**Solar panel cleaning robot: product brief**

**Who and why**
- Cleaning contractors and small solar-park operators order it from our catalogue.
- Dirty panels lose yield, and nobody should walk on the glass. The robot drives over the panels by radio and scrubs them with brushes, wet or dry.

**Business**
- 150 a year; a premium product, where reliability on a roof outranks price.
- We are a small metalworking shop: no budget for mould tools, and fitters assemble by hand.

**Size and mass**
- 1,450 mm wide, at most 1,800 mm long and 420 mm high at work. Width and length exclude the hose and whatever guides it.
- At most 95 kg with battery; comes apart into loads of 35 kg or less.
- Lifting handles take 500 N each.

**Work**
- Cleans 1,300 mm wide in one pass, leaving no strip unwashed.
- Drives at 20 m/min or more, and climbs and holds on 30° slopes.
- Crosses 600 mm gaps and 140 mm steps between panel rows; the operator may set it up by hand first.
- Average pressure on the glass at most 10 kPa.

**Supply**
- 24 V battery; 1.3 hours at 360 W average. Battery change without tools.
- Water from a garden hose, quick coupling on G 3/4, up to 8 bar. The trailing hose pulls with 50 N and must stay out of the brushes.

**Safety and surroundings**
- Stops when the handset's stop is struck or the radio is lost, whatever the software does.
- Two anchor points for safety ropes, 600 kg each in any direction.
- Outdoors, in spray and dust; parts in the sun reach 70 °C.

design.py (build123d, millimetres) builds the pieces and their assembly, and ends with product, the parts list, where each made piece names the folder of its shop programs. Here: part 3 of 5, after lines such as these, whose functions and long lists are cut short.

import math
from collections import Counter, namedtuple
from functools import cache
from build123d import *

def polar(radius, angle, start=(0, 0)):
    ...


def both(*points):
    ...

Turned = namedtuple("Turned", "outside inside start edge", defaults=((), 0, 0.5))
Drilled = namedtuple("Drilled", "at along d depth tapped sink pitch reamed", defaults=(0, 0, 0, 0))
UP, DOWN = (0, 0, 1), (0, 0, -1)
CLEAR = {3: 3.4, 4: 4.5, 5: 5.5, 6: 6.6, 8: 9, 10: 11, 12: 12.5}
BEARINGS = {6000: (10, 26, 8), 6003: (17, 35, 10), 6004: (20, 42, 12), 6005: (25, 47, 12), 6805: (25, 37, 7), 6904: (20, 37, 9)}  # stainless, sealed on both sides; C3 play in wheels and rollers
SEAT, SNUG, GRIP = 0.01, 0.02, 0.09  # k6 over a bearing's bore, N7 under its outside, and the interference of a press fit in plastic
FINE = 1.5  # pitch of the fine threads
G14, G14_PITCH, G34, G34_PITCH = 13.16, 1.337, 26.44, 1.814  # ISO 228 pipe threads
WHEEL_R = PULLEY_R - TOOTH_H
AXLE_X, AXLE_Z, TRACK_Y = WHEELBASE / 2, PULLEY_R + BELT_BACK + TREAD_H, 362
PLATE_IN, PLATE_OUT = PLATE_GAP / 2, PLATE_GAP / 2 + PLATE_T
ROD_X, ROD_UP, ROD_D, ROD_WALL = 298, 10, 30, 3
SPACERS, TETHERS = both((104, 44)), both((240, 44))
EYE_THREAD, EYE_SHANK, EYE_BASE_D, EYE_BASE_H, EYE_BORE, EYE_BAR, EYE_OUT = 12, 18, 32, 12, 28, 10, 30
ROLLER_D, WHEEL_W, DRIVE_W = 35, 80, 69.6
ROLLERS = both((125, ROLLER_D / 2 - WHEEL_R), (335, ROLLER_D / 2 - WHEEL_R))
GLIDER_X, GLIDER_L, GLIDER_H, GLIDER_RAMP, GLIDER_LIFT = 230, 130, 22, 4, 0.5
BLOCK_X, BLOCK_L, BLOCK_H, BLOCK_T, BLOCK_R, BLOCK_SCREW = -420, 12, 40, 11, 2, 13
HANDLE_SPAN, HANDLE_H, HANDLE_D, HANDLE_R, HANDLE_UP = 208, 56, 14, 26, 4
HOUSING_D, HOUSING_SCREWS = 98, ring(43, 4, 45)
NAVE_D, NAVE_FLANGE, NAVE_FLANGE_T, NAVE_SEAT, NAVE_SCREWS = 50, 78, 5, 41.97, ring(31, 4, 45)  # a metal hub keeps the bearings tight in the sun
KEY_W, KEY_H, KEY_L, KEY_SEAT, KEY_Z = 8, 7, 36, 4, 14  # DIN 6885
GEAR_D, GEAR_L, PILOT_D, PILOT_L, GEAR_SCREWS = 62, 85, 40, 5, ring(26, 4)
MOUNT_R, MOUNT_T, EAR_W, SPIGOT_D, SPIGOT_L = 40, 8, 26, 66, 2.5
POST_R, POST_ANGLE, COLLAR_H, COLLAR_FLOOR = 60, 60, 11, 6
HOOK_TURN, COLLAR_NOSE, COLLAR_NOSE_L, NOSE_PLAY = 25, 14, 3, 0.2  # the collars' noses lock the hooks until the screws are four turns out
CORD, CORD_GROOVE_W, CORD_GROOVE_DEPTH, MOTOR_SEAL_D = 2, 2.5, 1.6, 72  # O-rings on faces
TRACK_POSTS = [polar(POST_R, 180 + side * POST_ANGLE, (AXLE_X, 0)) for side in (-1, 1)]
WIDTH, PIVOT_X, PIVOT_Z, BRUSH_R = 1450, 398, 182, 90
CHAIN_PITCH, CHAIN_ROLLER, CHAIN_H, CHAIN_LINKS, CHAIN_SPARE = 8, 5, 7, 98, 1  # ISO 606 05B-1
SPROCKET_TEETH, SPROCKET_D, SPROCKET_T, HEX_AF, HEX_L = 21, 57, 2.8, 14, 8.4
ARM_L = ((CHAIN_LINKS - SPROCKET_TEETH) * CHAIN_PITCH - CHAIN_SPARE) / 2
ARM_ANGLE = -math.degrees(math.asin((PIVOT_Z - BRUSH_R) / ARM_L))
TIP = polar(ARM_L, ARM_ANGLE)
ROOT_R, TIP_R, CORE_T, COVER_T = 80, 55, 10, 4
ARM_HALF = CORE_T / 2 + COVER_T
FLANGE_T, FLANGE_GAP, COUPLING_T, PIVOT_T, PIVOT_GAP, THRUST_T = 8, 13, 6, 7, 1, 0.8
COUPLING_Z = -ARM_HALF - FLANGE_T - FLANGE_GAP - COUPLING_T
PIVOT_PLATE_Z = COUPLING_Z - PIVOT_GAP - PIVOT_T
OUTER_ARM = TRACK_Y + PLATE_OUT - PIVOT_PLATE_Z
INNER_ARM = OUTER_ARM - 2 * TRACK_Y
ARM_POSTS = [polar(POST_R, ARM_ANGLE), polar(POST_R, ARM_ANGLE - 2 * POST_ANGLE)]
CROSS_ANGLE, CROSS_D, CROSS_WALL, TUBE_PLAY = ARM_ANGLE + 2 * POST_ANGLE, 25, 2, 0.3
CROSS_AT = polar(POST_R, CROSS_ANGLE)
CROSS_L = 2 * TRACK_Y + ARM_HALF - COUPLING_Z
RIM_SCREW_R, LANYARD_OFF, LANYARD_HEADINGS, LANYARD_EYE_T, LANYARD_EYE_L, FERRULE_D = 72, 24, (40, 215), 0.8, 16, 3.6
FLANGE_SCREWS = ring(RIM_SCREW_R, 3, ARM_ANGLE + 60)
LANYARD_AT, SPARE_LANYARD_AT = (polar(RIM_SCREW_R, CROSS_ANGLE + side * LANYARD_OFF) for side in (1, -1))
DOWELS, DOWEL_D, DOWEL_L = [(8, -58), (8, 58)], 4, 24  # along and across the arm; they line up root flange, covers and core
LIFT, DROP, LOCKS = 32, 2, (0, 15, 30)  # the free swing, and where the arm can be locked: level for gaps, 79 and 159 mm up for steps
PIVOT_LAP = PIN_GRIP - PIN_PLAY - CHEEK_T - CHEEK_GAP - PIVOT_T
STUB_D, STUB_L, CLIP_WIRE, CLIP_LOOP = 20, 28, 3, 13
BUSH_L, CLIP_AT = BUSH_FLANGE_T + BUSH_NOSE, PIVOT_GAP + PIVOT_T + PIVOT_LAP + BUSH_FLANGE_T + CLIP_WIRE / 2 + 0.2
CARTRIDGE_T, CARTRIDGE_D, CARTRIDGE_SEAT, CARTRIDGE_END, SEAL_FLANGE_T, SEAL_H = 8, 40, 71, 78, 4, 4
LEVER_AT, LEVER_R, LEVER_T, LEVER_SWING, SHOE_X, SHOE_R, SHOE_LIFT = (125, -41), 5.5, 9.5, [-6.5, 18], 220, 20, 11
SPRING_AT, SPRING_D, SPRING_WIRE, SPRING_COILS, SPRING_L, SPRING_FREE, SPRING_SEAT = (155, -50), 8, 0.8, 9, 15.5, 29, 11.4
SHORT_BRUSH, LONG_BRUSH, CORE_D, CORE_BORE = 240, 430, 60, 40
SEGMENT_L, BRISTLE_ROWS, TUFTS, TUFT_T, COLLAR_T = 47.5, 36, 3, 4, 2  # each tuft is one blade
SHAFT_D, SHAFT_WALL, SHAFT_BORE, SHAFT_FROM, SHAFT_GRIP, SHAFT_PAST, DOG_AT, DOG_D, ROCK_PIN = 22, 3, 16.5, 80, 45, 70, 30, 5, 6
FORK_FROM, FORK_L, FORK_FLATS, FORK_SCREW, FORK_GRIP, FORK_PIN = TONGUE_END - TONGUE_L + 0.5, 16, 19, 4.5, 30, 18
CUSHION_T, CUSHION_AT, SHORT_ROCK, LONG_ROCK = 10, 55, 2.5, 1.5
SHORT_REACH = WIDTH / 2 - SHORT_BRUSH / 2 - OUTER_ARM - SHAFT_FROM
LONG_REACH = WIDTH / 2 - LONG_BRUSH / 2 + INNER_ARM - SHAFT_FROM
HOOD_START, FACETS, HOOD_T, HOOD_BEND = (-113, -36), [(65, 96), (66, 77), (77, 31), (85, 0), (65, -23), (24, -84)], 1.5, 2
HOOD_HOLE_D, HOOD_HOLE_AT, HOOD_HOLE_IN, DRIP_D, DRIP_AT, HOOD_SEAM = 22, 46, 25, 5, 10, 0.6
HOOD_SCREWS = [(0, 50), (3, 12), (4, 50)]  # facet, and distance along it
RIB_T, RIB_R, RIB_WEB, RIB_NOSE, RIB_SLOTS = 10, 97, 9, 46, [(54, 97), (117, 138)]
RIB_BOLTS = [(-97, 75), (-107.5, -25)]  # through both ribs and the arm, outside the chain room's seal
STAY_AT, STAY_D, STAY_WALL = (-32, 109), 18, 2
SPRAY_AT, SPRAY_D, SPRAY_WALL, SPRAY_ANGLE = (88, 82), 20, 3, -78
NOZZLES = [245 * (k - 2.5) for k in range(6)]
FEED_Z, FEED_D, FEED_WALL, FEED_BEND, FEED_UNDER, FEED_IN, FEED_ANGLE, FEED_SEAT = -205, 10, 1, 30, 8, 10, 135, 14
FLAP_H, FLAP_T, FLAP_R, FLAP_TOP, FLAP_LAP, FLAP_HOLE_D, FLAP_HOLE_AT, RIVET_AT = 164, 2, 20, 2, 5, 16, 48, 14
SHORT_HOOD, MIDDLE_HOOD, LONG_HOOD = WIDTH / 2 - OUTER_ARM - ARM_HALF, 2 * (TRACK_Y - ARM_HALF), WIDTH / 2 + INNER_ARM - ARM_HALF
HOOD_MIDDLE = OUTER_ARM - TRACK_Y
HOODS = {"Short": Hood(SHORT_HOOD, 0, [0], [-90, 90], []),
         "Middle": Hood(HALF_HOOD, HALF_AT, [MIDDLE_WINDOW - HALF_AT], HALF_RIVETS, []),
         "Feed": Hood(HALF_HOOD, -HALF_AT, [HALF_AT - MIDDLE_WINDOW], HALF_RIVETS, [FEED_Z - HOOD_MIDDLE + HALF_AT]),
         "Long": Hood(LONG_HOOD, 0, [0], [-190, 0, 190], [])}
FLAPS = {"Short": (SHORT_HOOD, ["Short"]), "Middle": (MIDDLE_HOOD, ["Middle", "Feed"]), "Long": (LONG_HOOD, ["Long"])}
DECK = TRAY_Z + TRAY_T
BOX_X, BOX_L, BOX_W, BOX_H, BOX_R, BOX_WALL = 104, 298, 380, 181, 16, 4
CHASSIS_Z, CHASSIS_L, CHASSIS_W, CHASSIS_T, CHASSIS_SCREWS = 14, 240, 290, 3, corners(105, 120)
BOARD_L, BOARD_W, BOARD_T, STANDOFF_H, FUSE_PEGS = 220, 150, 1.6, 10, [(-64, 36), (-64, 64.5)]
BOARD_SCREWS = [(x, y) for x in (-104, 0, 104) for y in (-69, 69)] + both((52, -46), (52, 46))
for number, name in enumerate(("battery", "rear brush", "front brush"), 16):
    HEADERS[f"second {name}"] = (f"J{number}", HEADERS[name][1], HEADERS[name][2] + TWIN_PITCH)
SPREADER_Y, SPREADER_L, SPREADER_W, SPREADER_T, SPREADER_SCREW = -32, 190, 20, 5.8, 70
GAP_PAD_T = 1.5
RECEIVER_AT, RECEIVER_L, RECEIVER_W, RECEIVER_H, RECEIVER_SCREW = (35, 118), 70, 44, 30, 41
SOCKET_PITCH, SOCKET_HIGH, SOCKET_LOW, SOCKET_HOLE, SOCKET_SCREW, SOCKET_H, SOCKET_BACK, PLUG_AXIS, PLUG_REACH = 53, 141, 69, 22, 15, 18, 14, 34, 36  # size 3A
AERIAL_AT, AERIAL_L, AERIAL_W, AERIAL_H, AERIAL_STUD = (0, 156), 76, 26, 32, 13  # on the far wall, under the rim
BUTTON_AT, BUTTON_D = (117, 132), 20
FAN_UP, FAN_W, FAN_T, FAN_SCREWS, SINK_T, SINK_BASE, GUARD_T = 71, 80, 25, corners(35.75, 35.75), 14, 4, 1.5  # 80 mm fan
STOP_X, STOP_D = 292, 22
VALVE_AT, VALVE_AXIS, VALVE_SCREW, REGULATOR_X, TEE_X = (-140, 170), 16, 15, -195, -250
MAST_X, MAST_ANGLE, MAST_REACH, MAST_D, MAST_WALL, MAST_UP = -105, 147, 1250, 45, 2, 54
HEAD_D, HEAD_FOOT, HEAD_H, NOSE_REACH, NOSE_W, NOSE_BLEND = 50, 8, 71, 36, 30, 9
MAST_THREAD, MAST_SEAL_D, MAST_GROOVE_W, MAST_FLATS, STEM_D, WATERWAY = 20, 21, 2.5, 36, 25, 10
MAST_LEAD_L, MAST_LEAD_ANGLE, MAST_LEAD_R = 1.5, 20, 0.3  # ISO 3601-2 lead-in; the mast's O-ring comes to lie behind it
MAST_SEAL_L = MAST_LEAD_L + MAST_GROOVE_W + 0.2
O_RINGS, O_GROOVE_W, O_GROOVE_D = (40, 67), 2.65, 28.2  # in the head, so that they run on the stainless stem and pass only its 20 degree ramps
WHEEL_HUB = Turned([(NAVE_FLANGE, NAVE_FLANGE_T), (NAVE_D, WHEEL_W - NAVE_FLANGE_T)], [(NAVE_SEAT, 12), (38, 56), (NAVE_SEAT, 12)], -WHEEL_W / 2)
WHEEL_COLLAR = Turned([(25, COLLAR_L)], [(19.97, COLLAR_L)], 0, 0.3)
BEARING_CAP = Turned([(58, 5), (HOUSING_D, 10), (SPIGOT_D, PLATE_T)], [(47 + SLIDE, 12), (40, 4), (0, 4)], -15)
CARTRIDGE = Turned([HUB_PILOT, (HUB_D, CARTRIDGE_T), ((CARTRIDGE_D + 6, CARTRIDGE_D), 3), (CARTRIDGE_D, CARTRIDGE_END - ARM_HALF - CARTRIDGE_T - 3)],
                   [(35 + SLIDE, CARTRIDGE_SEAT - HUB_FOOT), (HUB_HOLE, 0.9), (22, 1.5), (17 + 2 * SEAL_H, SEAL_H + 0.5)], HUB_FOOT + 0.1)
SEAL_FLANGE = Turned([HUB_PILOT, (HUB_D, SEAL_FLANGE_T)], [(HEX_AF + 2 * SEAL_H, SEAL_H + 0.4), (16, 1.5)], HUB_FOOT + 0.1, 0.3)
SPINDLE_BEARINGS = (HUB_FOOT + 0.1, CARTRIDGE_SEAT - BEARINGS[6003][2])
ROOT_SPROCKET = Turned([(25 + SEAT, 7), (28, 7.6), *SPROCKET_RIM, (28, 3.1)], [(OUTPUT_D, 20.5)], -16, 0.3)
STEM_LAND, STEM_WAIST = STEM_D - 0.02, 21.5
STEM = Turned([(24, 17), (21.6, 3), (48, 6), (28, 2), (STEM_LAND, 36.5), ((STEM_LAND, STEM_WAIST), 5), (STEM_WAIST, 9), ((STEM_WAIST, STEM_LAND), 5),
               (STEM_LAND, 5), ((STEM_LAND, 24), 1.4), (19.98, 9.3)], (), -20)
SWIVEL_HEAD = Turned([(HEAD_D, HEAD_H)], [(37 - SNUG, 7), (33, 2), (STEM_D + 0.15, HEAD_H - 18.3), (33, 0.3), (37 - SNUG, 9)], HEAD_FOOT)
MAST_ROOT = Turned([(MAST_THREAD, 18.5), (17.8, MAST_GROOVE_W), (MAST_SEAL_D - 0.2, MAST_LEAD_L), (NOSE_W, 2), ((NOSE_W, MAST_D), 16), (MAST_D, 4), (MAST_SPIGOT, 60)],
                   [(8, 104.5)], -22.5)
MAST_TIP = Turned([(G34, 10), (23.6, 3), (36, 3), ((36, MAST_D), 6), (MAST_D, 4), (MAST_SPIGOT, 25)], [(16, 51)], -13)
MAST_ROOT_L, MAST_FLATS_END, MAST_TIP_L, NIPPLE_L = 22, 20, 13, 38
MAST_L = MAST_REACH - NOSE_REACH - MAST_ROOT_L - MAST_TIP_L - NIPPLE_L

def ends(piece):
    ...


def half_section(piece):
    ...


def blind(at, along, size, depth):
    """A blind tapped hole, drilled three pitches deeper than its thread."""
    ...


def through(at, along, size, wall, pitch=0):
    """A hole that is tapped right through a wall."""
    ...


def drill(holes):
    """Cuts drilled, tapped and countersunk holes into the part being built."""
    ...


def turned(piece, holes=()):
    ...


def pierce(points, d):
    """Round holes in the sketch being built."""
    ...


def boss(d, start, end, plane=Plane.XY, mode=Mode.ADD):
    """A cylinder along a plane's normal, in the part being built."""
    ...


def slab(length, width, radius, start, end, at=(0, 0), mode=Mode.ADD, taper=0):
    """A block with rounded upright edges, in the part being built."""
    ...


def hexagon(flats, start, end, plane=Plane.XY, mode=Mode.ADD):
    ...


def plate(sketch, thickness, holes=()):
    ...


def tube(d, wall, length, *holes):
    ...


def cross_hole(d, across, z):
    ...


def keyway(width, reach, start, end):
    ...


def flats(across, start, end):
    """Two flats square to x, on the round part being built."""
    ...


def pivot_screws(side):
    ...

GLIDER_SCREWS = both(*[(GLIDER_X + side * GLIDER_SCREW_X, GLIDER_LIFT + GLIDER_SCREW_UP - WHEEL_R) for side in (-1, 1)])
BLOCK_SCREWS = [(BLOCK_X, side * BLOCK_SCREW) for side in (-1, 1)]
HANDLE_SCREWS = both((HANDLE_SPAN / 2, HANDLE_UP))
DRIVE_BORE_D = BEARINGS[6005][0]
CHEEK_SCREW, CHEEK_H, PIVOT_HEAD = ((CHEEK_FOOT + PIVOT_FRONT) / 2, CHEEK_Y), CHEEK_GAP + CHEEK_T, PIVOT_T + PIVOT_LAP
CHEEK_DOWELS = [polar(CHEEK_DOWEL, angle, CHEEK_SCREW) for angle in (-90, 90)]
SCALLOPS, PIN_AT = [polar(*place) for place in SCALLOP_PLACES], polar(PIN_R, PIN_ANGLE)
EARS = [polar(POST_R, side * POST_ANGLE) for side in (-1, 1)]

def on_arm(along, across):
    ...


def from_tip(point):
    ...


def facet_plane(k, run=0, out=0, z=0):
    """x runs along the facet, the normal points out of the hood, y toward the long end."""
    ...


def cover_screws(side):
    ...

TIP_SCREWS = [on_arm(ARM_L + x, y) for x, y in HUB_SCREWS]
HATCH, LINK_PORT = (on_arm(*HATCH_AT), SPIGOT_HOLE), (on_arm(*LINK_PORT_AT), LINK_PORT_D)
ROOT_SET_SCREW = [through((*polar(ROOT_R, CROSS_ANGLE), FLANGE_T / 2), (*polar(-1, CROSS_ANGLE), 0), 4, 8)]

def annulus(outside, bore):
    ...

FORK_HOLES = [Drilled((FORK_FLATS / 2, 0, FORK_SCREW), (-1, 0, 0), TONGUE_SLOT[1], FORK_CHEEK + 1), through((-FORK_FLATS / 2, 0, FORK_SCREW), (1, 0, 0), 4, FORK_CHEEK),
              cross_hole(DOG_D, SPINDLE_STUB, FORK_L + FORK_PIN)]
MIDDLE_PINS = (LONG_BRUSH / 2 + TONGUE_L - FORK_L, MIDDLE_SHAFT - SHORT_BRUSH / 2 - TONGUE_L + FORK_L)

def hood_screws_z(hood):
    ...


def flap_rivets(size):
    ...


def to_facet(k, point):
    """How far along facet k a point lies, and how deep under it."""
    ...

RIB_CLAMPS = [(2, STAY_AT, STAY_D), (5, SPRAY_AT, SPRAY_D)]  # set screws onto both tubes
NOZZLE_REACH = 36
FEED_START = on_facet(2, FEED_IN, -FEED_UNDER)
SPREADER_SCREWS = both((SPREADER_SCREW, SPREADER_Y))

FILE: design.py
RECEIVER_SCREWS = [(RECEIVER_AT[0] + side * RECEIVER_SCREW, RECEIVER_AT[1]) for side in (-1, 1)]
MOUNTING_HOLES = [Drilled((*at, CHASSIS_T), DOWN, 4.2, CHASSIS_T + 1) for at in BOARD_SCREWS] + [through((*at, CHASSIS_T), DOWN, 3, CHASSIS_T) for at in RECEIVER_SCREWS]
SPREADER_HOLES = [through((x, 0, SPREADER_T), DOWN, 4, SPREADER_T) for x, _ in SPREADER_SCREWS]


def mounting_plate_sketch():
    with BuildSketch() as flat:
        RectangleRounded(CHASSIS_L, CHASSIS_W, 10)
        pierce(CHASSIS_SCREWS + SPREADER_SCREWS, CLEAR[4])
    return flat.sketch


def make_mounting_plate():
    return plate(mounting_plate_sketch(), CHASSIS_T, MOUNTING_HOLES)


def make_heat_spreader():
    with BuildPart() as bar:
        Box(SPREADER_L, SPREADER_W, SPREADER_T, align=(Align.CENTER, Align.CENTER, Align.MIN))
        drill(SPREADER_HOLES)
    return bar.part


def make_gap_pad():
    with BuildPart() as pad:
        slab(SPREADER_L, SPREADER_W, 1, 0, GAP_PAD_T)
    return pad.part


def make_control_board():
    with BuildPart() as board:
        with BuildSketch():
            Rectangle(BOARD_L, BOARD_W)
            pierce(BOARD_SCREWS, 3.2)
            pierce(FUSE_PEGS, 2.4)
        extrude(amount=BOARD_T)
    return board.part


RECEIVER_JACK = (RECEIVER_L / 2 + 8, 15, 12)


def make_receiver():
    with BuildPart() as receiver:
        with BuildSketch():
            RectangleRounded(2 * RECEIVER_SCREW + 10, 16, 3)
            pierce(both((RECEIVER_SCREW, 0)), CLEAR[3])
        extrude(amount=4)
        slab(RECEIVER_L, RECEIVER_W, 3, 0, RECEIVER_H)
        boss(6.35, -8, 0, Plane(RECEIVER_JACK, z_dir=(1, 0, 0)))  # SMA
    return receiver.part


FIN_GAPS, FIN_GAP_W = [8 * k for k in range(-3, 4)], 6
SINK_HOLES = [Drilled((*at, SINK_T), DOWN, CLEAR[4], SINK_T + 1) for at in FAN_SCREWS]


def make_heat_sink():
    with BuildPart() as sink:
        Box(FAN_W, FAN_W, SINK_T, align=(Align.CENTER, Align.CENTER, Align.MIN))
        with Locations(*[(x, 0, SINK_BASE) for x in FIN_GAPS]):
            Box(FIN_GAP_W, FAN_W, SINK_T, align=(Align.CENTER, Align.CENTER, Align.MIN), mode=Mode.SUBTRACT)
        drill(SINK_HOLES)
    return sink.part


def make_fan():
    with BuildPart() as fan:
        with BuildSketch():
            RectangleRounded(FAN_W, FAN_W, 4)
            pierce([(0, 0)], FAN_W - 4)
            pierce(FAN_SCREWS, CLEAR[4])
        extrude(amount=FAN_T)
        boss(34, 0, FAN_T - 2)
        with Locations((0, 0, 1)), PolarLocations(27.5, 4, 45):
            Box(24, 3, 2)
        with Locations((0, 0, 13)), PolarLocations(25, 7):
            Box(22, 20, 1.2, rotation=(40, 0, 0))
    return fan.part

def fan_guard_sketch():
    with BuildSketch() as slots:
        for inner in (14, 22, 30):
            add(annulus(2 * inner + 12, 2 * inner))
        for angle in (45, -45):
            Rectangle(FAN_W, 3, rotation=angle, mode=Mode.SUBTRACT)
    with BuildSketch() as flat:
        RectangleRounded(FAN_W + 4, FAN_W + 4, 6)
        add(slots.sketch, mode=Mode.SUBTRACT)
        pierce(FAN_SCREWS, CLEAR[4])
    return flat.sketch


def make_fan_guard():
    return plate(fan_guard_sketch(), GUARD_T)


def make_socket():
    with BuildPart() as socket:
        with BuildSketch():
            RectangleRounded(31, 40, 5)
            pierce([(0, -SOCKET_SCREW), (0, SOCKET_SCREW)], CLEAR[3])
        extrude(amount=4)
        slab(25, 23, 3, 4, SOCKET_H)
        boss(SOCKET_HOLE - 1, -SOCKET_BACK, 0)
        slab(18, 18, 2, 8, SOCKET_H, mode=Mode.SUBTRACT)
        with BuildSketch(Plane.XZ):
            Polygon((14.1, 4), (15.1, 4), (15.1, SOCKET_H + 5), (14.1, SOCKET_H + 5), (13.6, SOCKET_H + 2.1), (14.1, SOCKET_H + 2.1), align=None)
            mirror(about=Plane.YZ)
        extrude(amount=6, both=True)
    return socket.part


def make_angled_plug():
    with BuildPart() as plug:
        slab(27, 27, 4, SOCKET_H, PLUG_AXIS + 14)
        fillet(plug.edges().group_by(Axis.Z)[-1], 3.5)
        slab(28, 28, 4, SOCKET_H, SOCKET_H + 2)
        slab(17.8, 17.8, 2, 8.5, SOCKET_H)
        side = Plane((0, 0, PLUG_AXIS), z_dir=(1, 0, 0))
        boss(16, 12, PLUG_REACH, side)
        hexagon(19, 18, 30, side)
    return plug.part


def make_socket_cap():
    with BuildPart() as cap:
        slab(27, 27, 4, SOCKET_H, SOCKET_H + 14)
        fillet(cap.edges().group_by(Axis.Z)[-1], 3)
        slab(28, 28, 4, SOCKET_H, SOCKET_H + 2)
        slab(17.8, 17.8, 2, 12, SOCKET_H)
    return cap.part


def make_power_button():
    return turned(Turned([(16, 20), (BUTTON_D, 10), (25, 3), (17, 3)], (), -30))


def make_vent():
    with BuildPart() as vent:
        boss(12, -8, 0)
        hexagon(17, 0, 3)
        boss(16, 3, 7)
        boss(6, -8, 4, mode=Mode.SUBTRACT)
    return vent.part


def make_aerial():
    with BuildPart() as aerial:
        slab(AERIAL_L, AERIAL_W, 8, 0, AERIAL_H)
        fillet(aerial.edges().group_by(Axis.Z)[-1], 6)
        boss(12, -AERIAL_STUD, 0)
    return aerial.part


def make_gland():
    with BuildPart() as gland:
        revolve(half_section(Turned([(12, 13.5), (16.6, 10.5), ((16.6, 12), 6)], [(5.4, 30)], -8, 0.2)), Axis.Z)
        hexagon(15, 0, 3.5)
        boss(5.4, 0, 3.5, mode=Mode.SUBTRACT)
    return gland.part


def make_stop_button():
    with BuildPart() as button:
        boss(40, 14, 28)  # the mast passes 9 mm above it
        chamfer(button.edges().sort_by(Axis.Z)[-1], 3)
        boss(32, 0, 14)
        boss(STOP_D, -16, 0)
    return button.part


STOP_BOX_W, STOP_BOX_H = 42, 44


def make_stop_switch():
    with BuildPart() as switch:
        revolve(half_section(Turned([(STOP_BOX_W, STOP_BOX_H)], (), -STOP_BOX_H, 2)), Axis.Z)
        boss(STOP_D, -13, 0, mode=Mode.SUBTRACT)
    return switch.part


# Water: valve, swivel and mast

VALVE_HOLES = [blind((side * VALVE_SCREW, 0, 0), UP, 4, 8) for side in (-1, 1)]
VALVE_L, INLET_X, INLET_H, REGULATOR_L, TEE_HALF = 70, 24, 56, 40, 26


def make_solenoid_valve():
    way = Plane((0, 0, VALVE_AXIS), z_dir=(1, 0, 0))
    with BuildPart() as valve:
        slab(VALVE_L, 30, 3, 0, 2 * VALVE_AXIS)
        slab(34, 30, 6, 2 * VALVE_AXIS, 70, (-8, 0))
        hexagon(17, 2 * VALVE_AXIS, 38, Plane((INLET_X, 0, 0)))
        boss(17, 38, INLET_H, Plane((INLET_X, 0, 0)))
        boss(8, VALVE_AXIS, INLET_H, Plane((INLET_X, 0, 0)), Mode.SUBTRACT)
        boss(9, -VALVE_L / 2, INLET_X + 5, way, Mode.SUBTRACT)
        boss(G14, -VALVE_L / 2, 12 - VALVE_L / 2, way, Mode.SUBTRACT)
        drill(VALVE_HOLES)
    return valve.part


def make_regulator():
    half = REGULATOR_L / 2
    with BuildPart() as regulator:
        boss(28, -half, half, Plane.YZ)
        boss(G14, half, half + 9, Plane.YZ)
        boss(12, 0, 30)
        boss(42, 30, 52)  # gauge
        boss(37, 50, 52, mode=Mode.SUBTRACT)
        boss(9, -half, half + 9, Plane.YZ, Mode.SUBTRACT)
        boss(G14, -half, 12 - half, Plane.YZ, Mode.SUBTRACT)
    return regulator.part


TEE_STEM = REGULATOR_X - REGULATOR_L / 2 - TEE_X


def make_hose_tee():
    with BuildPart() as tee:
        boss(19, -TEE_HALF, TEE_HALF, Plane.XZ)
        boss(15, 0, TEE_STEM - 6, Plane.YZ)
        hexagon(17, TEE_STEM - 6, TEE_STEM, Plane.YZ)
        boss(G14, TEE_STEM, TEE_STEM + 9, Plane.YZ)
        boss(7, -TEE_HALF, TEE_HALF, Plane.XZ, Mode.SUBTRACT)
        boss(8, 0, TEE_STEM + 9, Plane.YZ, Mode.SUBTRACT)
    return tee.part


ELBOW_DROP, ELBOW_OUT = 17, 28


def make_hose_elbow():
    way = Plane((0, 0, -ELBOW_DROP), z_dir=(0, 1, 0))
    with BuildPart() as elbow:
        boss(G14, 0, 9)
        hexagon(17, -6, 0)
        boss(15, -ELBOW_DROP, -6)
        boss(19, -10, ELBOW_OUT, way)
        boss(8, -ELBOW_DROP, 9, mode=Mode.SUBTRACT)
        boss(7, -5, ELBOW_OUT, way, Mode.SUBTRACT)
    return elbow.part


STEM_FOOT, STEM_TOP = ends(STEM)
STEM_BORES = [Drilled((0, 0, STEM_FOOT), UP, WATERWAY, MAST_UP - STEM_FOOT + 2), Drilled((0, 0, STEM_FOOT), UP, G14, 15, 11.5, 0, G14_PITCH), blind((0, 0, STEM_TOP), DOWN, 6, 8)]
STEM_PORT = [cross_hole(8, STEM_WAIST, MAST_UP)]
HEAD_PORT = [Drilled((NOSE_REACH, 0, MAST_UP), (-1, 0, 0), MAST_THREAD, 33, 30, 0, FINE)]
WEEP_HOLES = [Drilled((-HEAD_D / 2, 0, z), (1, 0, 0), 1.5, 9) for z in (HEAD_FOOT + 8, HEAD_FOOT + HEAD_H - 9.3)]  # between each seal and its bearing


def make_swivel_stem():
    with BuildPart() as stem:
        revolve(half_section(STEM), Axis.Z)
        for hole in STEM_BORES + STEM_PORT:
            drill([hole])
    return stem.part


def nose_sketch():
    with BuildSketch() as plan:
        Circle(HEAD_D / 2)
        Rectangle(NOSE_REACH, NOSE_W, align=(Align.MIN, Align.CENTER))
        fillet([v for v in plan.vertices() if 0 < v.X < HEAD_D / 2], NOSE_BLEND)
    return plan.sketch


def seal_seat_section():
    """Half the seat of the mast's O-ring, with x the radius and y the depth: a lead-in with both edges rounded, then the bore."""
    bore = MAST_SEAL_D / 2
    mouth = bore + MAST_LEAD_L * math.tan(math.radians(MAST_LEAD_ANGLE))
    with BuildSketch() as section:
        Polygon((0, -1), (NOSE_W / 2, -1), (NOSE_W / 2, 0), (mouth, 0), (bore, MAST_LEAD_L), (bore, MAST_SEAL_L), (0, MAST_SEAL_L), align=None)
        fillet(section.vertices().sort_by_distance((bore, 0))[:2], MAST_LEAD_R)
    return section.sketch


def make_swivel_head():
    with BuildPart() as head:
        extrude(Pos(0, 0, MAST_UP) * nose_sketch(), NOSE_W / 2, both=True)
        boss(HEAD_D - 4, *ends(SWIVEL_HEAD), mode=Mode.SUBTRACT)
        revolve(half_section(SWIVEL_HEAD), Axis.Z)
        for z in O_RINGS:
            boss(O_GROOVE_D, z - O_GROOVE_W / 2, z + O_GROOVE_W / 2, mode=Mode.SUBTRACT)
        drill(HEAD_PORT + WEEP_HOLES)
        revolve(Pos(HEAD_PORT[0].at) * Rot(0, 0, 90) * seal_seat_section(), Axis(HEAD_PORT[0].at, HEAD_PORT[0].along), mode=Mode.SUBTRACT)
    return head.part


def make_mast_root():
    """A spanner tightens it to 75 N m, so that its shoulder stays shut under the hose's pull."""
    with BuildPart() as root:
        revolve(half_section(MAST_ROOT), Axis.Z)
        flats(MAST_FLATS, 0, MAST_FLATS_END)
    return root.part


def make_mast_tip():
    return turned(MAST_TIP)


def make_mast_tube():
    return tube(MAST_D, MAST_WALL, MAST_L)


def make_hose_nipple():
    """Garden hose quick coupling on G 3/4."""
    return turned(Turned([(34, 17), (20, 4), (14, 3), (17, 4), (15.8, NIPPLE_L - 28)], [(G34, 15), (9, NIPPLE_L - 15)]))


# Standard parts

CAP_HEADS = {3: (5.5, 2.5), 4: (7, 3), 5: (8.5, 4), 6: (10, 5)}  # ISO 4762: head, key
BUTTON_HEADS = {3: (5.7, 1.65, 2), 4: (7.6, 2.2, 2.5), 5: (9.5, 2.75, 3), 6: (10.5, 3.3, 4), 8: (14, 4.4, 5), 12: (21, 6.6, 8)}  # ISO 7380: head, height, key
HEX_HEADS = {5: (8, 3.5), 8: (13, 5.3), 10: (16, 6.4)}  # ISO 4017: flats, height


def make_screw(standard, d, length):
    r, lead = d / 2, min(0.12 * d, 0.6)
    with BuildPart() as screw:
        with BuildSketch(Plane.XZ):
            with BuildLine():
                if standard == "ISO4762":
                    (head, key), top = CAP_HEADS[d], d
                    Polyline((r, lead - length), (r, 0), (head / 2, 0), (head / 2, 0.9 * d), (0.45 * head, d), (0, d))
                elif standard == "ISO7380":
                    head, top, key = BUTTON_HEADS[d]
                    Polyline((r, lead - length), (r, 0), (head / 2, 0), (head / 2, 0.15 * top))
                    RadiusArc((head / 2, 0.15 * top), (0.63 * key, top), -0.6 * head)
                    Line((0.63 * key, top), (0, top))
                elif standard == "ISO10642":
                    top, key = 0, BUTTON_HEADS[d][2]
                    Polyline((r, lead - length), (r, -0.62 * d), (1.12 * d, 0), (0, 0))
                else:
                    top, key = 0, 0
                    Polyline((r, lead - length), (r, 0), (0, 0))
                Polyline((0, top), (0, -length), (r - lead, -length), (r, lead - length))
            make_face()
        revolve(axis=Axis.Z)
        if key:
            hexagon(key, top - 0.4 * d, top, mode=Mode.SUBTRACT)
        elif standard == "ISO4026":
            hexagon(d / 2, -d / 2, 0, mode=Mode.SUBTRACT)
        else:
            hexagon(HEX_HEADS[d][0], 0, HEX_HEADS[d][1])
    return screw.part


def make_nut(d, flats, height, collar=0):
    with BuildPart() as nut:
        hexagon(flats, 0, height)
        if collar:
            boss(0.92 * flats, height, height + collar)
        boss(d, 0, height + collar, mode=Mode.SUBTRACT)
    return nut.part


def make_washer(bore, outside, thickness):
    return plate(annulus(outside, bore), thickness)


def make_clinch_nut():
    with BuildPart() as nut:
        boss(11, 0, 4)
        boss(8.75, -0.9, 0)
        boss(6, -0.9, 4, mode=Mode.SUBTRACT)
    return nut.part


def make_spring_pin(d, length):
    """ISO 8752; it is 0.4 over its hole when free, and is drawn nearly shut."""
    with BuildPart() as pin:
        revolve(half_section(Turned([(d + GRIP, length)], [(0.6 * d, length)], 0, 0.3)), Axis.Z)
        keyway(0.4, d, 0, length)
    return pin.part


def make_dowel_pin(length):
    return turned(Turned([(DOWEL_D, length)], (), 0, 0.3))


def make_rivet():
    grip = HOOD_T + FLAP_T
    with BuildPart() as rivet:
        boss(7, 0, 2.4)
        boss(7, -grip - 2.4, -grip)
        fillet([rivet.edges().filter_by(GeomType.CIRCLE).sort_by(Axis.Z)[k] for k in (0, -1)], 2.3)
        boss(4, -grip, 0)
    return rivet.part


def make_eye_bolt():
    """Its ring swivels into the line of the rope, so its rating holds in every direction; ring and screw are drawn as one"""
    with BuildPart() as eye:
        revolve(half_section(Turned([(EYE_THREAD, EYE_SHANK), (EYE_BASE_D, EYE_BASE_H)], (), -EYE_SHANK, 1)), Axis.Z)
        with Locations((0, 0, EYE_OUT)):
            Torus((EYE_BORE + EYE_BAR) / 2, EYE_BAR / 2, rotation=(90, 0, 0))
    return eye.part


def make_o_ring(bore):
    with BuildPart() as seal:
        Torus((bore + CORD) / 2, CORD / 2)
    return seal.part


def make_bearing_ring(size, outer):
    bore, outside, width = BEARINGS[size]
    race = bore + 0.32 * (outside - bore)
    return turned(Turned([(outside if outer else race, width)], [(race + 0.5 if outer else bore, width)], 0, 0.3))


# Putting it together
# Every screw, plug and fitting goes in with medium thread locker, which also seals the threads that pass a wet wall; those that the user undoes
# (knobs, the motors' clamp screws, the rollers' fork screws) have a polyamide locking patch instead. Cartridges, seal flanges, root flanges, dowels
# and post bushes are bedded in flange sealant, the heat sink in thermal paste. Neither is a piece

PLACES, BODIES, JOINS, ORDER, PLUGS = {}, {"chassis": []}, [], [], {}
JOINTS, COUPLES, FOLLOWERS, SPRINGS, DRIVES, STOPS, CUSHIONS, LANYARDS = [], [], [], [], [], [], [], []
MAST_ASIDE = 270 - MAST_ANGLE  # at work the hose pulls the mast out over the side
SIDE_VIEW, HALF_TURN, FLIP = Plane.XZ.location, Rot(0, 0, 180), Rot(180, 0, 0)


def at(point, z=0, side=1, turn=0):
    """A place at (x, y) and z; side = -1 turns the piece over."""
    return Pos(*point, z) * Rot(0, 0, turn) * (FLIP if side < 0 else Location())


def on_hole(hole, out=0):
    """The place of a screw in a hole, with its head so far out of the mouth."""
    return Plane(hole.at, z_dir=-Vector(hole.along)).offset(out).location


def point(place, *local):
    return [round(v, 3) for v in (place * Pos(*local, *[0] * (3 - len(local)))).position]


def way(place, *local):
    return [round(v, 5) for v in (place * Pos(*local)).position - place.position]


def place_of(copy):
    piece, _, number = copy.rpartition("-")
    return PLACES[piece][int(number) - 1]


class Bench:
    """A sub-assembly: it keeps the place, the body, the joins and the step of all that is put on it."""

    def __init__(self, name, frame=Location(), body="chassis"):
        self.name, self.frame, self.body, self.steps = name, frame, body, []

    def aside(self, name, place=Location(), body=None):
        return Bench(f"{self.name} {name}".strip(), self.frame * place, body or self.body)

    def copy(self, piece, place, body=None):
        PLACES.setdefault(piece, []).append(self.frame * place)
        name = f"{piece}-{len(PLACES[piece])}"
        BODIES.setdefault(body or self.body, []).append(name)
        return name

    def step(self, names, come=UP, travel=60, **how):
        first = not any("put" in step for step in self.steps)
        self.steps.append({"put": names, **(how or ({} if first else {"from": way(self.frame, *come), "travel": travel}))})

    def put(self, piece, *places, come=UP, travel=60, body=None, join=None, **how):
        names = [self.copy(piece, place, body) for place in places or [Location()]]
        self.step(names, come, travel, **how)
        JOINS.extend([name, *join] for name in names if join)
        return names[0] if len(names) == 1 else names

    def screw(self, piece, *places, travel=50, **more):
        """Screws, nuts and washers come in along their own axis."""
        return self.put(piece, *places, come=way(places[0], *UP), travel=travel, **more)

    def take(self, group, come=UP, travel=120, **how):
        ORDER.append({"group": group.name, "steps": group.steps})
        self.step(["@" + group.name], come, travel, **how)

    def bearing(self, size, place, come, seat=None, shaft=None, inner_body=None, outer_body=None, travel=60):
        """Presses a bearing into a seat, onto a shaft, or both at once under a flat punch."""
        rings = [self.copy(f"Bearing {size} inner", place, inner_body), self.copy(f"Bearing {size} outer", place, outer_body)]
        self.step(rings, come, travel)
        JOINS.extend([race, tight, "press"] for race, tight in zip(rings, (shaft, seat)) if tight)

    def hinge(self, name, on, centre=(0, 0, 0), axis=UP, **more):
        JOINTS.append({"name": name, "type": "hinge", "on": on, "moves": name, "at": point(self.frame, *centre), "axis": way(self.frame, *axis), **more})


ORIGIN, BOX = (0, 0), Pos(BOX_X, 0, DECK)


def couple_motor(bench, place, kind, turns):
    """Hooks a gearmotor onto an arm or a side plate; gives the motor, its gearhead and its shaft."""
    unit = bench.aside("gearmotor", place * Pos(0, 0, MOUNT_T))
    lead, key, screw = GEARMOTORS[kind]
    parts = [unit.copy(f"{kind} motor", Rot(0, 0, lead)), unit.copy(f"{kind} gearhead", Location()), unit.copy(f"{kind} output", Rot(0, 0, key), turns)]
    unit.step(parts)
    mount = unit.put("Motor plate", Pos(0, 0, -MOUNT_T), come=DOWN)
    unit.screw("Sunk screw M5x20", *[at(hole, -MOUNT_T - SPIGOT_L + 0.1, -1) for hole in GEAR_SCREWS])
    unit.put("O-ring 70", Pos(0, 0, CORD_GROOVE_DEPTH / 2 - MOUNT_T), come=DOWN, join=(mount, "glue"))  # so that it stays in when the motor is unhooked
    bench.take(unit, way(place, *UP), 45)
    clamp_posts(bench, [place * at(ear, MOUNT_T) for ear in EARS], screw)
    return parts


def clamp_posts(bench, places, length):
    bench.screw("Coupling collar", *places, travel=20)
    bench.screw(f"Cap screw M6x{length}", *[place * Pos(0, 0, COLLAR_FLOOR) for place in places])


GEARMOTORS = {"Track": (0, 0, 25), "Brush": (-25, POST_ANGLE, 40)}  # how far lead and key are turned, and the length of the clamp screws


def fit_wheel(track, name, piece, centre, small=False):
    """A wheel or roller on its two bearings and its fixed axle."""
    size, body = 6000 if small else 6004, f"{track.name} {name}"
    group = track.aside(name + " set", at(centre))
    seat = wheel = group.put(piece, body=body)
    if not small:
        seat = group.put("Wheel hub", come=DOWN, travel=90, body=body, join=(wheel, "press"))
        group.screw("Sunk screw M5x16", *[at(hole, WHEEL_HUB.start + 0.1, -1) for hole in NAVE_SCREWS], body=body)
    axle = group.put("Roller axle" if small else "Wheel axle", travel=110)
    for side in (1, -1):
        group.bearing(size, at(ORIGIN, side * WHEEL_W / 2, -side), (0, 0, side), seat, axle, outer_body=body)
        group.screw("Roller collar" if small else "Wheel collar", at(ORIGIN, side * WHEEL_W / 2, side), travel=20, join=(axle, "press"))
    group.hinge(body, "chassis")
    track.take(group)
    return body, wheel


def fit_side_plate(track, side):
    """A side plate with its pivot plate, tensioner and bearing seat; gives the cheek that the lock pin catches behind."""
    group, inward = track.aside("outer side" if side > 0 else "inner side"), (0, 0, -side)
    wall = group.put("Outer plate" if side > 0 else "Inner plate", Pos(0, 0, min(side * PLATE_IN, side * PLATE_OUT)))
    if side < 0:
        group.screw("Clinch nut M6", *[at(post, -PLATE_IN) for post in TRACK_POSTS], join=(wall, "press"))
    fork = group.aside("fork", Pos(side * PIVOT_X, PIVOT_Z - AXLE_Z, side * PLATE_OUT) * Rot(0, 90 - 90 * side, 0))
    cheek = fork.put("Pin cheek", Pos(0, 0, PIVOT_T))
    fork.put("Dowel pin 4x18", *[at(spot, -1) for spot in CHEEK_DOWELS], come=DOWN, join=(cheek, "press"))
    fork.put("Pivot plate", come=DOWN)
    fork.screw("Sunk screw M5x20", at(CHEEK_SCREW, 0.1 - PIVOT_LAP, -1))
    group.take(fork, (0, 0, side), 60)
    group.screw("Button screw M6x12", *[at(hole, side * PLATE_IN, -side) for hole in pivot_screws(side)])
    group.put("Tension block", at((BLOCK_X, 0), side * PLATE_IN, -side), come=inward)
    group.screw("Button screw M5x16", *[at(hole, side * PLATE_OUT, side) for hole in BLOCK_SCREWS])
    group.put("Bearing cap" if side > 0 else "Bearing housing", at((AXLE_X, 0), side * PLATE_IN, side), come=inward)
    group.screw("Sunk screw M5x16", *[at((AXLE_X + x, y), side * (PLATE_OUT - 0.1), side) for x, y in HOUSING_SCREWS])
    # The jack screw is turned through the end window; the axle's bolts then hold the belt's tension.
    group.screw("Hex bolt M5x45", Pos(WHEEL_COLLAR.outside[0][0] / 2 + 45 - AXLE_X, 0, side * (PLATE_IN - BLOCK_T / 2)) * Rot(0, 90, 0))
    track.take(group)
    return cheek


def build_track(name, turn, tethered):
    track, drive = Bench(name, turn * Pos(0, -TRACK_Y, AXLE_Z) * SIDE_VIEW), f"{name} drive"
    track.inner_pivot = fit_side_plate(track, -1)
    track.put("Plate spacer", *map(at, SPACERS))
    track.put("Tether spacer", *map(at, TETHERS))
    track.screw("Button screw M8x20", *[at(hole, -PLATE_OUT, -1) for hole in SPACERS + TETHERS])
    track.put("Rod socket", *map(at, both((ROD_X, ROD_UP))))
    track.put("Glider", *[at(spot) * Rot(90, 0, 0) for spot in both((GLIDER_X, GLIDER_LIFT + GLIDER_H - WHEEL_R))])
    wheels = [fit_wheel(track, "idler", "Idler wheel", (-AXLE_X, 0)), fit_wheel(track, "middle wheel", "Middle wheel", ORIGIN)]
    wheels += [fit_wheel(track, f"roller {k + 1}", "Road roller", spot, True) for k, spot in enumerate(ROLLERS)]
    hub = track.aside("drive set", at((AXLE_X, 0)), drive)
    shaft = hub.put("Drive shaft", HALF_TURN)
    hub.put("Wheel key", HALF_TURN * Pos(DRIVE_BORE_D / 2 - KEY_SEAT, 0, KEY_Z), come=(-1, 0, 0))
    wheel = hub.put("Drive wheel", HALF_TURN, travel=100)
    hub.screw("Set screw M6x10", HALF_TURN * Pos(DRIVE_BORE_D / 2 - KEY_SEAT + KEY_H + 10, 0, 0) * Rot(0, 90, 0))
    for side in (1, -1):
        hub.screw("Wheel ring", at(ORIGIN, side * DRIVE_W / 2, side))
        hub.bearing(6005, at(ORIGIN, side * (PLATE_IN + BEARING_CAP.start), side), (0, 0, side), shaft=shaft, outer_body="chassis")
    hub.hinge(drive, "chassis")
    track.take(hub)
    belt, tread = (track.copy(piece, Location()) for piece in ("Track belt", "Track tread"))
    track.step([belt, tread], in_place="wound")  # the endless belt goes on from the side while the idler is slid in
    track.outer_pivot = fit_side_plate(track, 1)
    for side in (1, -1):
        track.screw("Button screw M8x20", *[at(hole, side * PLATE_OUT, side) for hole in [ORIGIN] + SPACERS * (side > 0)])
        track.screw("Button screw M5x16", *[at(hole, side * PLATE_OUT, side) for hole in ROLLERS + GLIDER_SCREWS])
        track.screw("Washer M8", at((-AXLE_X, 0), side * PLATE_OUT, side))
        track.screw("Hex bolt M8x20", at((-AXLE_X, 0), side * (PLATE_OUT + 1.6), side))
    track.put("Handle", Pos(0, HANDLE_UP, PLATE_OUT) * Rot(90, 0, 0))
    track.screw("Button screw M6x16", *[at(hole, PLATE_IN, -1) for hole in HANDLE_SCREWS], travel=140)
    track.screw("Tether eye" if tethered else "Button screw M12x20", *[at(hole, PLATE_OUT, turn=90) for hole in TETHERS])
    track.motor, gearhead, output = couple_motor(track, at((AXLE_X, 0), -PLATE_OUT, -1, 180), "Track", drive)
    COUPLES.extend({"follows": body, "drive": drive, "between": [idler, wheel], "belt": belt} for body, idler in wheels)
    # 200 W at 3000 rpm through 48:1 at 80%
    DRIVES.append({"joint": drive, "by": [gearhead, output], "rated": 24, "peak": 50, "speed": 375, "brake": True})
    return track


def fit_cartridge(arm, side, brush):
    """The bearings are pressed onto the spindle by their inner rings, and slide into the cartridge; gives the spindle."""
    group = arm.aside("cartridge", at(TIP, 0, side, ARM_ANGLE))
    housing = group.put("Bearing cartridge")
    shaft = arm.aside("spindle set", at(TIP, 0, side, BRUSH_TURN), brush)
    spindle = shaft.put("Spindle")
    for z, come in zip(SPINDLE_BEARINGS, (DOWN, UP)):
        shaft.bearing(6003, Pos(0, 0, z), come, shaft=spindle, outer_body=arm.body, travel=70)
    group.take(shaft, DOWN, 125)
    group.put("Lip seal 17", Pos(0, 0, CARTRIDGE_END - CARTRIDGE.inside[-1][1]), join=(housing, "press"))
    arm.take(group, (0, 0, side), 40)
    return spindle


def fit_seal_flange(arm, side):
    """Its screws pass through the arm into the cartridge."""
    group = arm.aside("seal", at(TIP, 0, side, ARM_ANGLE))
    flange = group.put("Seal flange")
    group.put("Lip seal 14", Pos(0, 0, SEAL_FLANGE.start + SEAL_FLANGE.inside[0][1] - SEAL_H), come=DOWN, join=(flange, "press"))
    arm.take(group, (0, 0, side), 30)
    arm.screw("Sunk screw M4x30", *[at(hole, side * (ARM_HALF + SEAL_FLANGE_T - 0.12), side) for hole in TIP_SCREWS])


def fit_tensioner(arm, chain):
    body = arm.body.replace("arm", "tensioner")
    lever = arm.put("Tension lever", at(on_arm(*LEVER_AT), -LEVER_T / 2, turn=ARM_ANGLE), body=body, travel=20)
    seat = at(on_arm(*SPRING_AT), turn=ARM_ANGLE) * Rot(-90, 0, 0)
    spring = arm.put("Tension spring", seat, travel=20)
    arm.hinge(body, arm.body, (*on_arm(*LEVER_AT), 0), range=LEVER_SWING)
    FOLLOWERS.append({"joint": body, "between": [lever, chain], "toward": 1})
    SPRINGS.append({"copy": spring, "from": [arm.body, point(arm.frame * seat)], "to": [body, point(arm.frame * seat, 0, 0, SPRING_L)]})


def build_arm(unit, name, z, brush, pinion=None):
    """A carrier arm with its flanges and spindle; with a pinion it has the chain drive. The cartridge stands on the side of the overhung brush."""
    arm = unit.aside(name, Pos(0, 0, z))
    core = arm.put("Arm core", Pos(0, 0, -CORE_T / 2))
    arm.put("Arm seal", Pos(0, 0, (CORD_GROOVE_DEPTH - CORE_T) / 2), come=DOWN, join=(core, "glue"))  # the limp cord is tacked into its groove
    arm.put("Dowel pin 4x24", *[at(on_arm(*spot), ARM_HALF - 1 - DOWEL_L) for spot in DOWELS], join=(core, "press"))
    back = arm.put("Back cover", Pos(0, 0, -ARM_HALF), come=DOWN)
    arm.put("Dowel pin 4x18", at(on_arm(*LEVER_AT), -ARM_HALF), join=(back, "press"))
    arm.screw("Sunk screw M4x12", *[at(hole, 0.12 - ARM_HALF, -1) for hole in cover_screws(-1)])
    root = arm.aside("root")
    arm.root = root.put("Root flange", Pos(0, 0, -ARM_HALF - FLANGE_T))
    if pinion:
        driver = f"Root sprocket-{len(PLACES.get('Root sprocket', [])) + 1}"
        root.bearing(6805, Pos(0, 0, ROOT_SPROCKET.start), UP, arm.root, driver, inner_body=pinion)
    arm.take(root, DOWN, 60)
    if pinion:
        arm.spindle = fit_cartridge(arm, -1, brush)
        wheel = arm.put("Tip sprocket", at(TIP, turn=BRUSH_TURN), body=brush, join=(arm.spindle, "glue"))  # the hexagon drives, retaining compound locates
        arm.put("Root sprocket", Rot(0, 0, ARM_ANGLE), body=pinion)  # an anvil backs the inner ring through the flange, which is capped afterwards
        chain = arm.put("Chain", Rot(0, 0, ARM_ANGLE), in_place="wound")  # it is laid round both sprockets and closed by a riveted link; a clip has no room between the covers
        arm.hinge(pinion, unit.body)
        COUPLES.append({"follows": pinion, "drive": brush, "between": [driver, wheel], "belt": chain})
        fit_tensioner(arm, chain)
    arm.put("Root cap", Pos(0, 0, -ARM_HALF - FLANGE_T), come=DOWN, join=(arm.root, "glue"))
    arm.put("Flange spacer", *[at(hole, COUPLING_Z + COUPLING_T) for hole in FLANGE_SCREWS], come=DOWN)
    coupling = arm.aside("coupling", Pos(0, 0, COUPLING_Z))
    arm.flange = coupling.put("Coupling flange")
    arm.stub = coupling.put("Pivot stub", join=(arm.flange, "press"))
    for k, heading in enumerate(LANYARD_HEADINGS):
        coupling.screw("Lanyard eye", at(LANYARD_AT, -k * LANYARD_EYE_T, -1, heading))
    coupling.screw("Cap screw M4x8", at(LANYARD_AT, -2 * LANYARD_EYE_T, -1))
    arm.take(coupling, DOWN, 30)
    arm.screw("Sunk screw M5x40", *[at(hole, COUPLING_Z + 0.1, -1) for hole in FLANGE_SCREWS])
    arm.put("Thrust washer", Pos(0, 0, COUPLING_Z - THRUST_T), come=DOWN)
    arm.put("Post bush", at(ARM_POSTS[0]))
    arm.put("Arm seal", Pos(0, 0, (CORE_T - CORD_GROOVE_DEPTH) / 2), travel=70, join=(core, "glue"))
    cover = arm.put("Chain cover" if pinion else "Face cover", Pos(0, 0, ARM_HALF - COVER_T), travel=70)
    arm.screw("Sunk screw M4x12", *[at(hole, ARM_HALF - 0.12) for hole in cover_screws(1)])
    if pinion:
        fit_seal_flange(arm, 1)
        arm.motor, gearhead, output = couple_motor(arm, at(ORIGIN, ARM_HALF, turn=ARM_ANGLE - POST_ANGLE), "Brush", pinion)
        # 180 W at 3000 rpm through 15:1 and the chain, at 82%
        DRIVES.append({"joint": brush, "by": [gearhead, output], "rated": 7, "peak": 15, "speed": 1200})
    else:
        arm.spindle = fit_cartridge(arm, 1, brush)
        fit_seal_flange(arm, -1)
        clamp_posts(arm, [at(post, ARM_HALF + COLLAR_NOSE_L) for post in ARM_POSTS], 35)
    arm.put("Blanking plug", at(HATCH[0] if pinion else ORIGIN, ARM_HALF), travel=15, join=(cover, "press"))
    arm.screw("Port plug", at(LINK_PORT[0], -ARM_HALF, -1), travel=15, join=(back, "press"))
    return arm


BRUSH_TURN = ARM_ANGLE + ARM_L % CHAIN_PITCH / CHAIN_PITCH * 360 / SPROCKET_TEETH  # the tip sprocket meets the rollers of the tight strand


def cross_pin(bench, piece, place, tight_in, body):
    length = int(piece.partition("x")[2])
    return bench.screw(piece, place * Rot(0, 90, 0) * Pos(0, 0, -length / 2), travel=length + 5, body=body, join=(tight_in, "press"))


def fit_section(bench, name, size, z, shaft, brush, side):
    """A brush section: it floats on two foam cushions, and a pin through the shaft drives it."""
    length, rock = (SHORT_BRUSH, SHORT_ROCK) if size == "Short" else (LONG_BRUSH, LONG_ROCK)
    middle, come, count = at(TIP, z, side, BRUSH_TURN), (0, 0, side), int(length / SEGMENT_L)
    cushions = [bench.put("Brush cushion", middle * Pos(0, 0, end * CUSHION_AT - CUSHION_T / 2), come=come, travel=length, body=brush, join=(shaft, "glue")) for end in (-1, 1)]
    core = bench.put(f"{size} core", middle * Pos(0, 0, -length / 2), come=come, travel=length + 20, body=name)
    cross_pin(bench, "Spring pin 6x55", middle, shaft, brush)
    for k in range(count):
        bench.put("Bristle ring", middle * Pos(0, 0, (k - (count - 1) / 2) * SEGMENT_L), come=come, travel=length + 20, body=name, join=(core, "glue"))
    bench.hinge(name, brush, (*TIP, z), (*polar(1, BRUSH_TURN), 0), range=[-rock, rock], holds_by=[cushions[0], core])  # the slots let it tilt 1.5 degrees across too
    CUSHIONS.extend([cushion, core] for cushion in cushions)

def fit_middle_roller(unit, brush):
    """Its forks slide up onto the tongues of both spindles, and a screw holds each; it comes out the same way, with hoods and arms in place."""
    middle, start = unit.aside("middle roller", body=brush), INNER_ARM + FORK_FROM + FORK_L
    shaft = middle.put("Middle shaft", at(TIP, start, turn=BRUSH_TURN))
    forks = {side: at(TIP, z + side * FORK_FROM, side, BRUSH_TURN) for z, side in ((INNER_ARM, 1), (OUTER_ARM, -1))}
    for side, place in forks.items():
        fork = middle.put("Roller fork", place, come=(0, 0, -side))
        JOINS.append([cross_pin(middle, "Spring pin 5x22", place * Pos(0, 0, FORK_L + FORK_PIN), fork, brush), shaft, "press"])
    fit_section(middle, f"{unit.name} section 3", "Long", start + MIDDLE_PINS[0], shaft, brush, -1)
    fit_section(middle, f"{unit.name} section 2", "Short", start + MIDDLE_PINS[1], shaft, brush, 1)
    unit.take(middle, (*polar(1, BRUSH_TURN - 90), 0), 160)
    unit.screw("Cap screw M4x20", *[place * on_hole(FORK_HOLES[0]) for place in forks.values()], travel=22, body=brush)


def build_brush_unit(name, turn):
    unit, brush = Bench(name, turn * Pos(PIVOT_X, 0, PIVOT_Z) * SIDE_VIEW, f"{name} arm"), f"{name} brush"
    # The arms rest on their stops and ride up over obstacles. Above 17 degrees a hood stands in the mast's circle, so the mast must be aside
    unit.hinge(unit.body, "chassis", (0, 0, HOOD_MIDDLE), range=[-DROP, LIFT], holds_by="load", after={"mast": MAST_ASIDE})
    unit.hinge(brush, unit.body, (*TIP, HOOD_MIDDLE))
    unit.inner = build_arm(unit, "driving arm", INNER_ARM, brush, f"{name} pinion")
    unit.take(unit.inner)
    unit.outer = build_arm(unit, "idle arm", OUTER_ARM, brush)
    unit.take(unit.outer, travel=60)
    unit.cross_tube = unit.put("Cross tube", at(CROSS_AT, INNER_ARM + COUPLING_Z), travel=CROSS_L + 10)
    set_screw = Pos(0, 0, -ARM_HALF - FLANGE_T) * on_hole(ROOT_SET_SCREW[0], POST_R + CROSS_D / 2 + 8 - ROOT_R)
    unit.screw("Set screw M4x8", *[Pos(0, 0, z) * set_screw for z in (INNER_ARM, OUTER_ARM)], travel=15)
    for z, side in ((INNER_ARM + COUPLING_Z, -1), (OUTER_ARM + ARM_HALF, 1)):
        unit.screw("Tube insert 21", at(CROSS_AT, z, side), travel=15, join=(unit.cross_tube, "press"))
    for number, size, arm, z, side, reach in ((1, "Short", unit.outer, OUTER_ARM, 1, SHORT_REACH), (4, "Long", unit.inner, INNER_ARM, -1, LONG_REACH)):
        shaft = unit.screw(f"{size} shaft", at(TIP, z + side * SHAFT_FROM, side, BRUSH_TURN), body=brush)
        JOINS.append([cross_pin(unit, "Spring pin 5x22", at(TIP, z + side * (SHAFT_FROM + DOG_AT), turn=BRUSH_TURN), arm.spindle, brush), shaft, "press"])
        unit.screw("Tube insert 16", at(TIP, z + side * (SHAFT_FROM + reach + SHAFT_PAST), side), travel=15, body=brush, join=(shaft, "press"))
        fit_section(unit, f"{name} section {number}", size, z + side * (SHAFT_FROM + reach), shaft, brush, side)

    beside = [z + off for z in (INNER_ARM, OUTER_ARM) for off in (-ARM_HALF - RIB_T, ARM_HALF)]
    free = [-WIDTH / 2, WIDTH / 2 - RIB_T, HOOD_MIDDLE + HOOD_SEAM / 2, HOOD_MIDDLE - HOOD_SEAM / 2 - RIB_T]
    unit.put("Hood rib", *[at(TIP, z) for z in beside + free], come=(*polar(1, 110), 0), travel=150)
    unit.screw("Cap screw M5x45", *[at(from_tip(bolt), z + ARM_HALF + RIB_T) for z in (INNER_ARM, OUTER_ARM) for bolt in RIB_BOLTS])
    unit.screw("Lock nut M5", *[at(from_tip(bolt), z - ARM_HALF - RIB_T, -1) for z in (INNER_ARM, OUTER_ARM) for bolt in RIB_BOLTS], travel=15)
    spots = [at(from_tip(SPRAY_AT), z, turn=SPRAY_ANGLE) for z in NOZZLES]
    saddles = list(unit.put("Nozzle body", *spots, come=(1, 0, 0)))
    unit.screw("Nozzle cap", *[spot * Pos(NOZZLE_REACH, 0, 0) * Rot(0, 90, 0) for spot in spots], travel=10)
    feed = unit.aside("feed")
    saddles.append(feed.put("Feed saddle", at(from_tip(SPRAY_AT), FEED_Z, turn=FEED_ANGLE)))
    unit.feed = feed.put("Feed pipe", at(TIP, FEED_Z), come=(*polar(1, FEED_ANGLE), 0), travel=20, join=(saddles[-1], "clamp"))  # a push-in collet
    unit.take(feed, (0, 1, 0), 80)
    stay = unit.put("Hood tube", at(from_tip(STAY_AT), -WIDTH / 2), travel=WIDTH + 10)
    pipe = unit.put("Spray pipe", at(from_tip(SPRAY_AT), -WIDTH / 2), travel=WIDTH + 10)
    JOINS.extend([saddle, pipe, "clamp"] for saddle in saddles)
    for side in (1, -1):
        unit.screw("Pipe plug M16x16", at(from_tip(SPRAY_AT), side * WIDTH / 2, side))
        unit.screw("Tube insert 14", at(from_tip(STAY_AT), side * WIDTH / 2, side), travel=15, join=(stay, "press"))
    for k, centre, d in RIB_CLAMPS:
        run, deep = to_facet(k, centre)
        unit.screw("Set screw M4x8", *[at(TIP, z) * facet_plane(k, run, d / 2 + 8 - deep, RIB_T / 2).location for z in free + beside[1:3]], travel=20)
    for size, z in (("Short", (WIDTH - SHORT_HOOD) / 2), ("Middle", HOOD_MIDDLE), ("Long", (LONG_HOOD - WIDTH) / 2)):
        hood = unit.aside(f"{size.lower()} hood", at(TIP, z))
        sheets = {piece: HOODS[piece] for piece in FLAPS[size][1]}
        for piece, sheet in sheets.items():
            hood.put(f"{piece} hood", Pos(0, 0, sheet.at), come=DOWN)
        hood.screw(f"{size} flap", facet_plane(5, FLAP_TOP, HOOD_T).location)
        hood.screw("Rivet", *[facet_plane(5, RIVET_AT, HOOD_T + FLAP_T, spot).location for spot in flap_rivets(size)])
        unit.take(hood, (*polar(1, FACETS[0][1]), 0), 200)
        spots = [sheet.at + spot for sheet in sheets.values() for spot in hood_screws_z(sheet)]
        for k, run in HOOD_SCREWS:
            unit.screw("Button screw M4x8", *[at(TIP, z) * facet_plane(k, run, HOOD_T, spot).location for spot in spots], travel=12)
    fit_middle_roller(unit, brush)
    unit.screw("Hose union", at(from_tip(FEED_START), FEED_Z, turn=FACETS[2][1]) * Rot(0, -90, 0), travel=30, join=(unit.feed, "clamp"))  # a push-in collet
    return unit


def hang_brush_unit(robot, unit, cheeks):
    """Lowers a brush unit into the notches of its two pivot plates, and locks it there."""
    robot.take(unit, UP, 260)
    for arm, cheek in zip((unit.outer, unit.inner), cheeks):
        lock = Bench("", arm.frame, unit.body)
        lock.steps = robot.steps
        over_belt = [way(arm.frame, 0, 0, -40), way(arm.frame, 70, 130, 0)]
        bush = arm.aside("bush", Pos(0, 0, PIVOT_PLATE_Z - PIVOT_LAP), "chassis")
        sleeve = bush.put("Pivot bush")
        bush.put("Plain bearing", travel=20, join=(sleeve, "press"))
        lock.take(bush, path=over_belt)
        end = at(ORIGIN, COUPLING_Z - STUB_L, -1)
        lock.put("End collar", end, path=over_belt)
        lock.put("Sunk screw M6x12", end * Pos(0, 0, 5.92), path=over_belt)
        lock.put("Spring clip", Pos(0, 0, COUPLING_Z - CLIP_AT), come=(-1, 0, 0), join=(arm.stub, "clamp"))
        pin = lock.put("Lock pin", at(PIN_AT, PIVOT_PLATE_Z - PIVOT_LAP), come=DOWN, travel=35, body="chassis", join=(cheek, "snap"))
        STOPS.extend({"joint": unit.body, "at": angle, "between": [arm.flange, pin]} for angle in (-DROP, LIFT))
        # The lanyards run from their crimped eyes to the pin's neck and the clip's loop.
        to_pin, to_clip = ([(unit.body, polar(LANYARD_EYE_L, heading, LANYARD_AT), FERRULE_D / 2 + k * LANYARD_EYE_T, heading)] for k, heading in enumerate(LANYARD_HEADINGS))
        to_pin += [(unit.body, polar(24, 60, CROSS_AT), 12, -10), ("chassis", polar(7, 90, PIN_AT), 26, -90)]
        to_clip += [(unit.body, (-48, CLIP_LOOP), CLIP_AT, -20)]
        LANYARDS.extend({"d": 1.6, "finish": "stainless steel", "through": [[body, point(arm.frame, *spot, COUPLING_Z - out), way(arm.frame, *polar(1, heading), 0)]
                                                                            for body, spot, out, heading in run]} for run in (to_pin, to_clip))
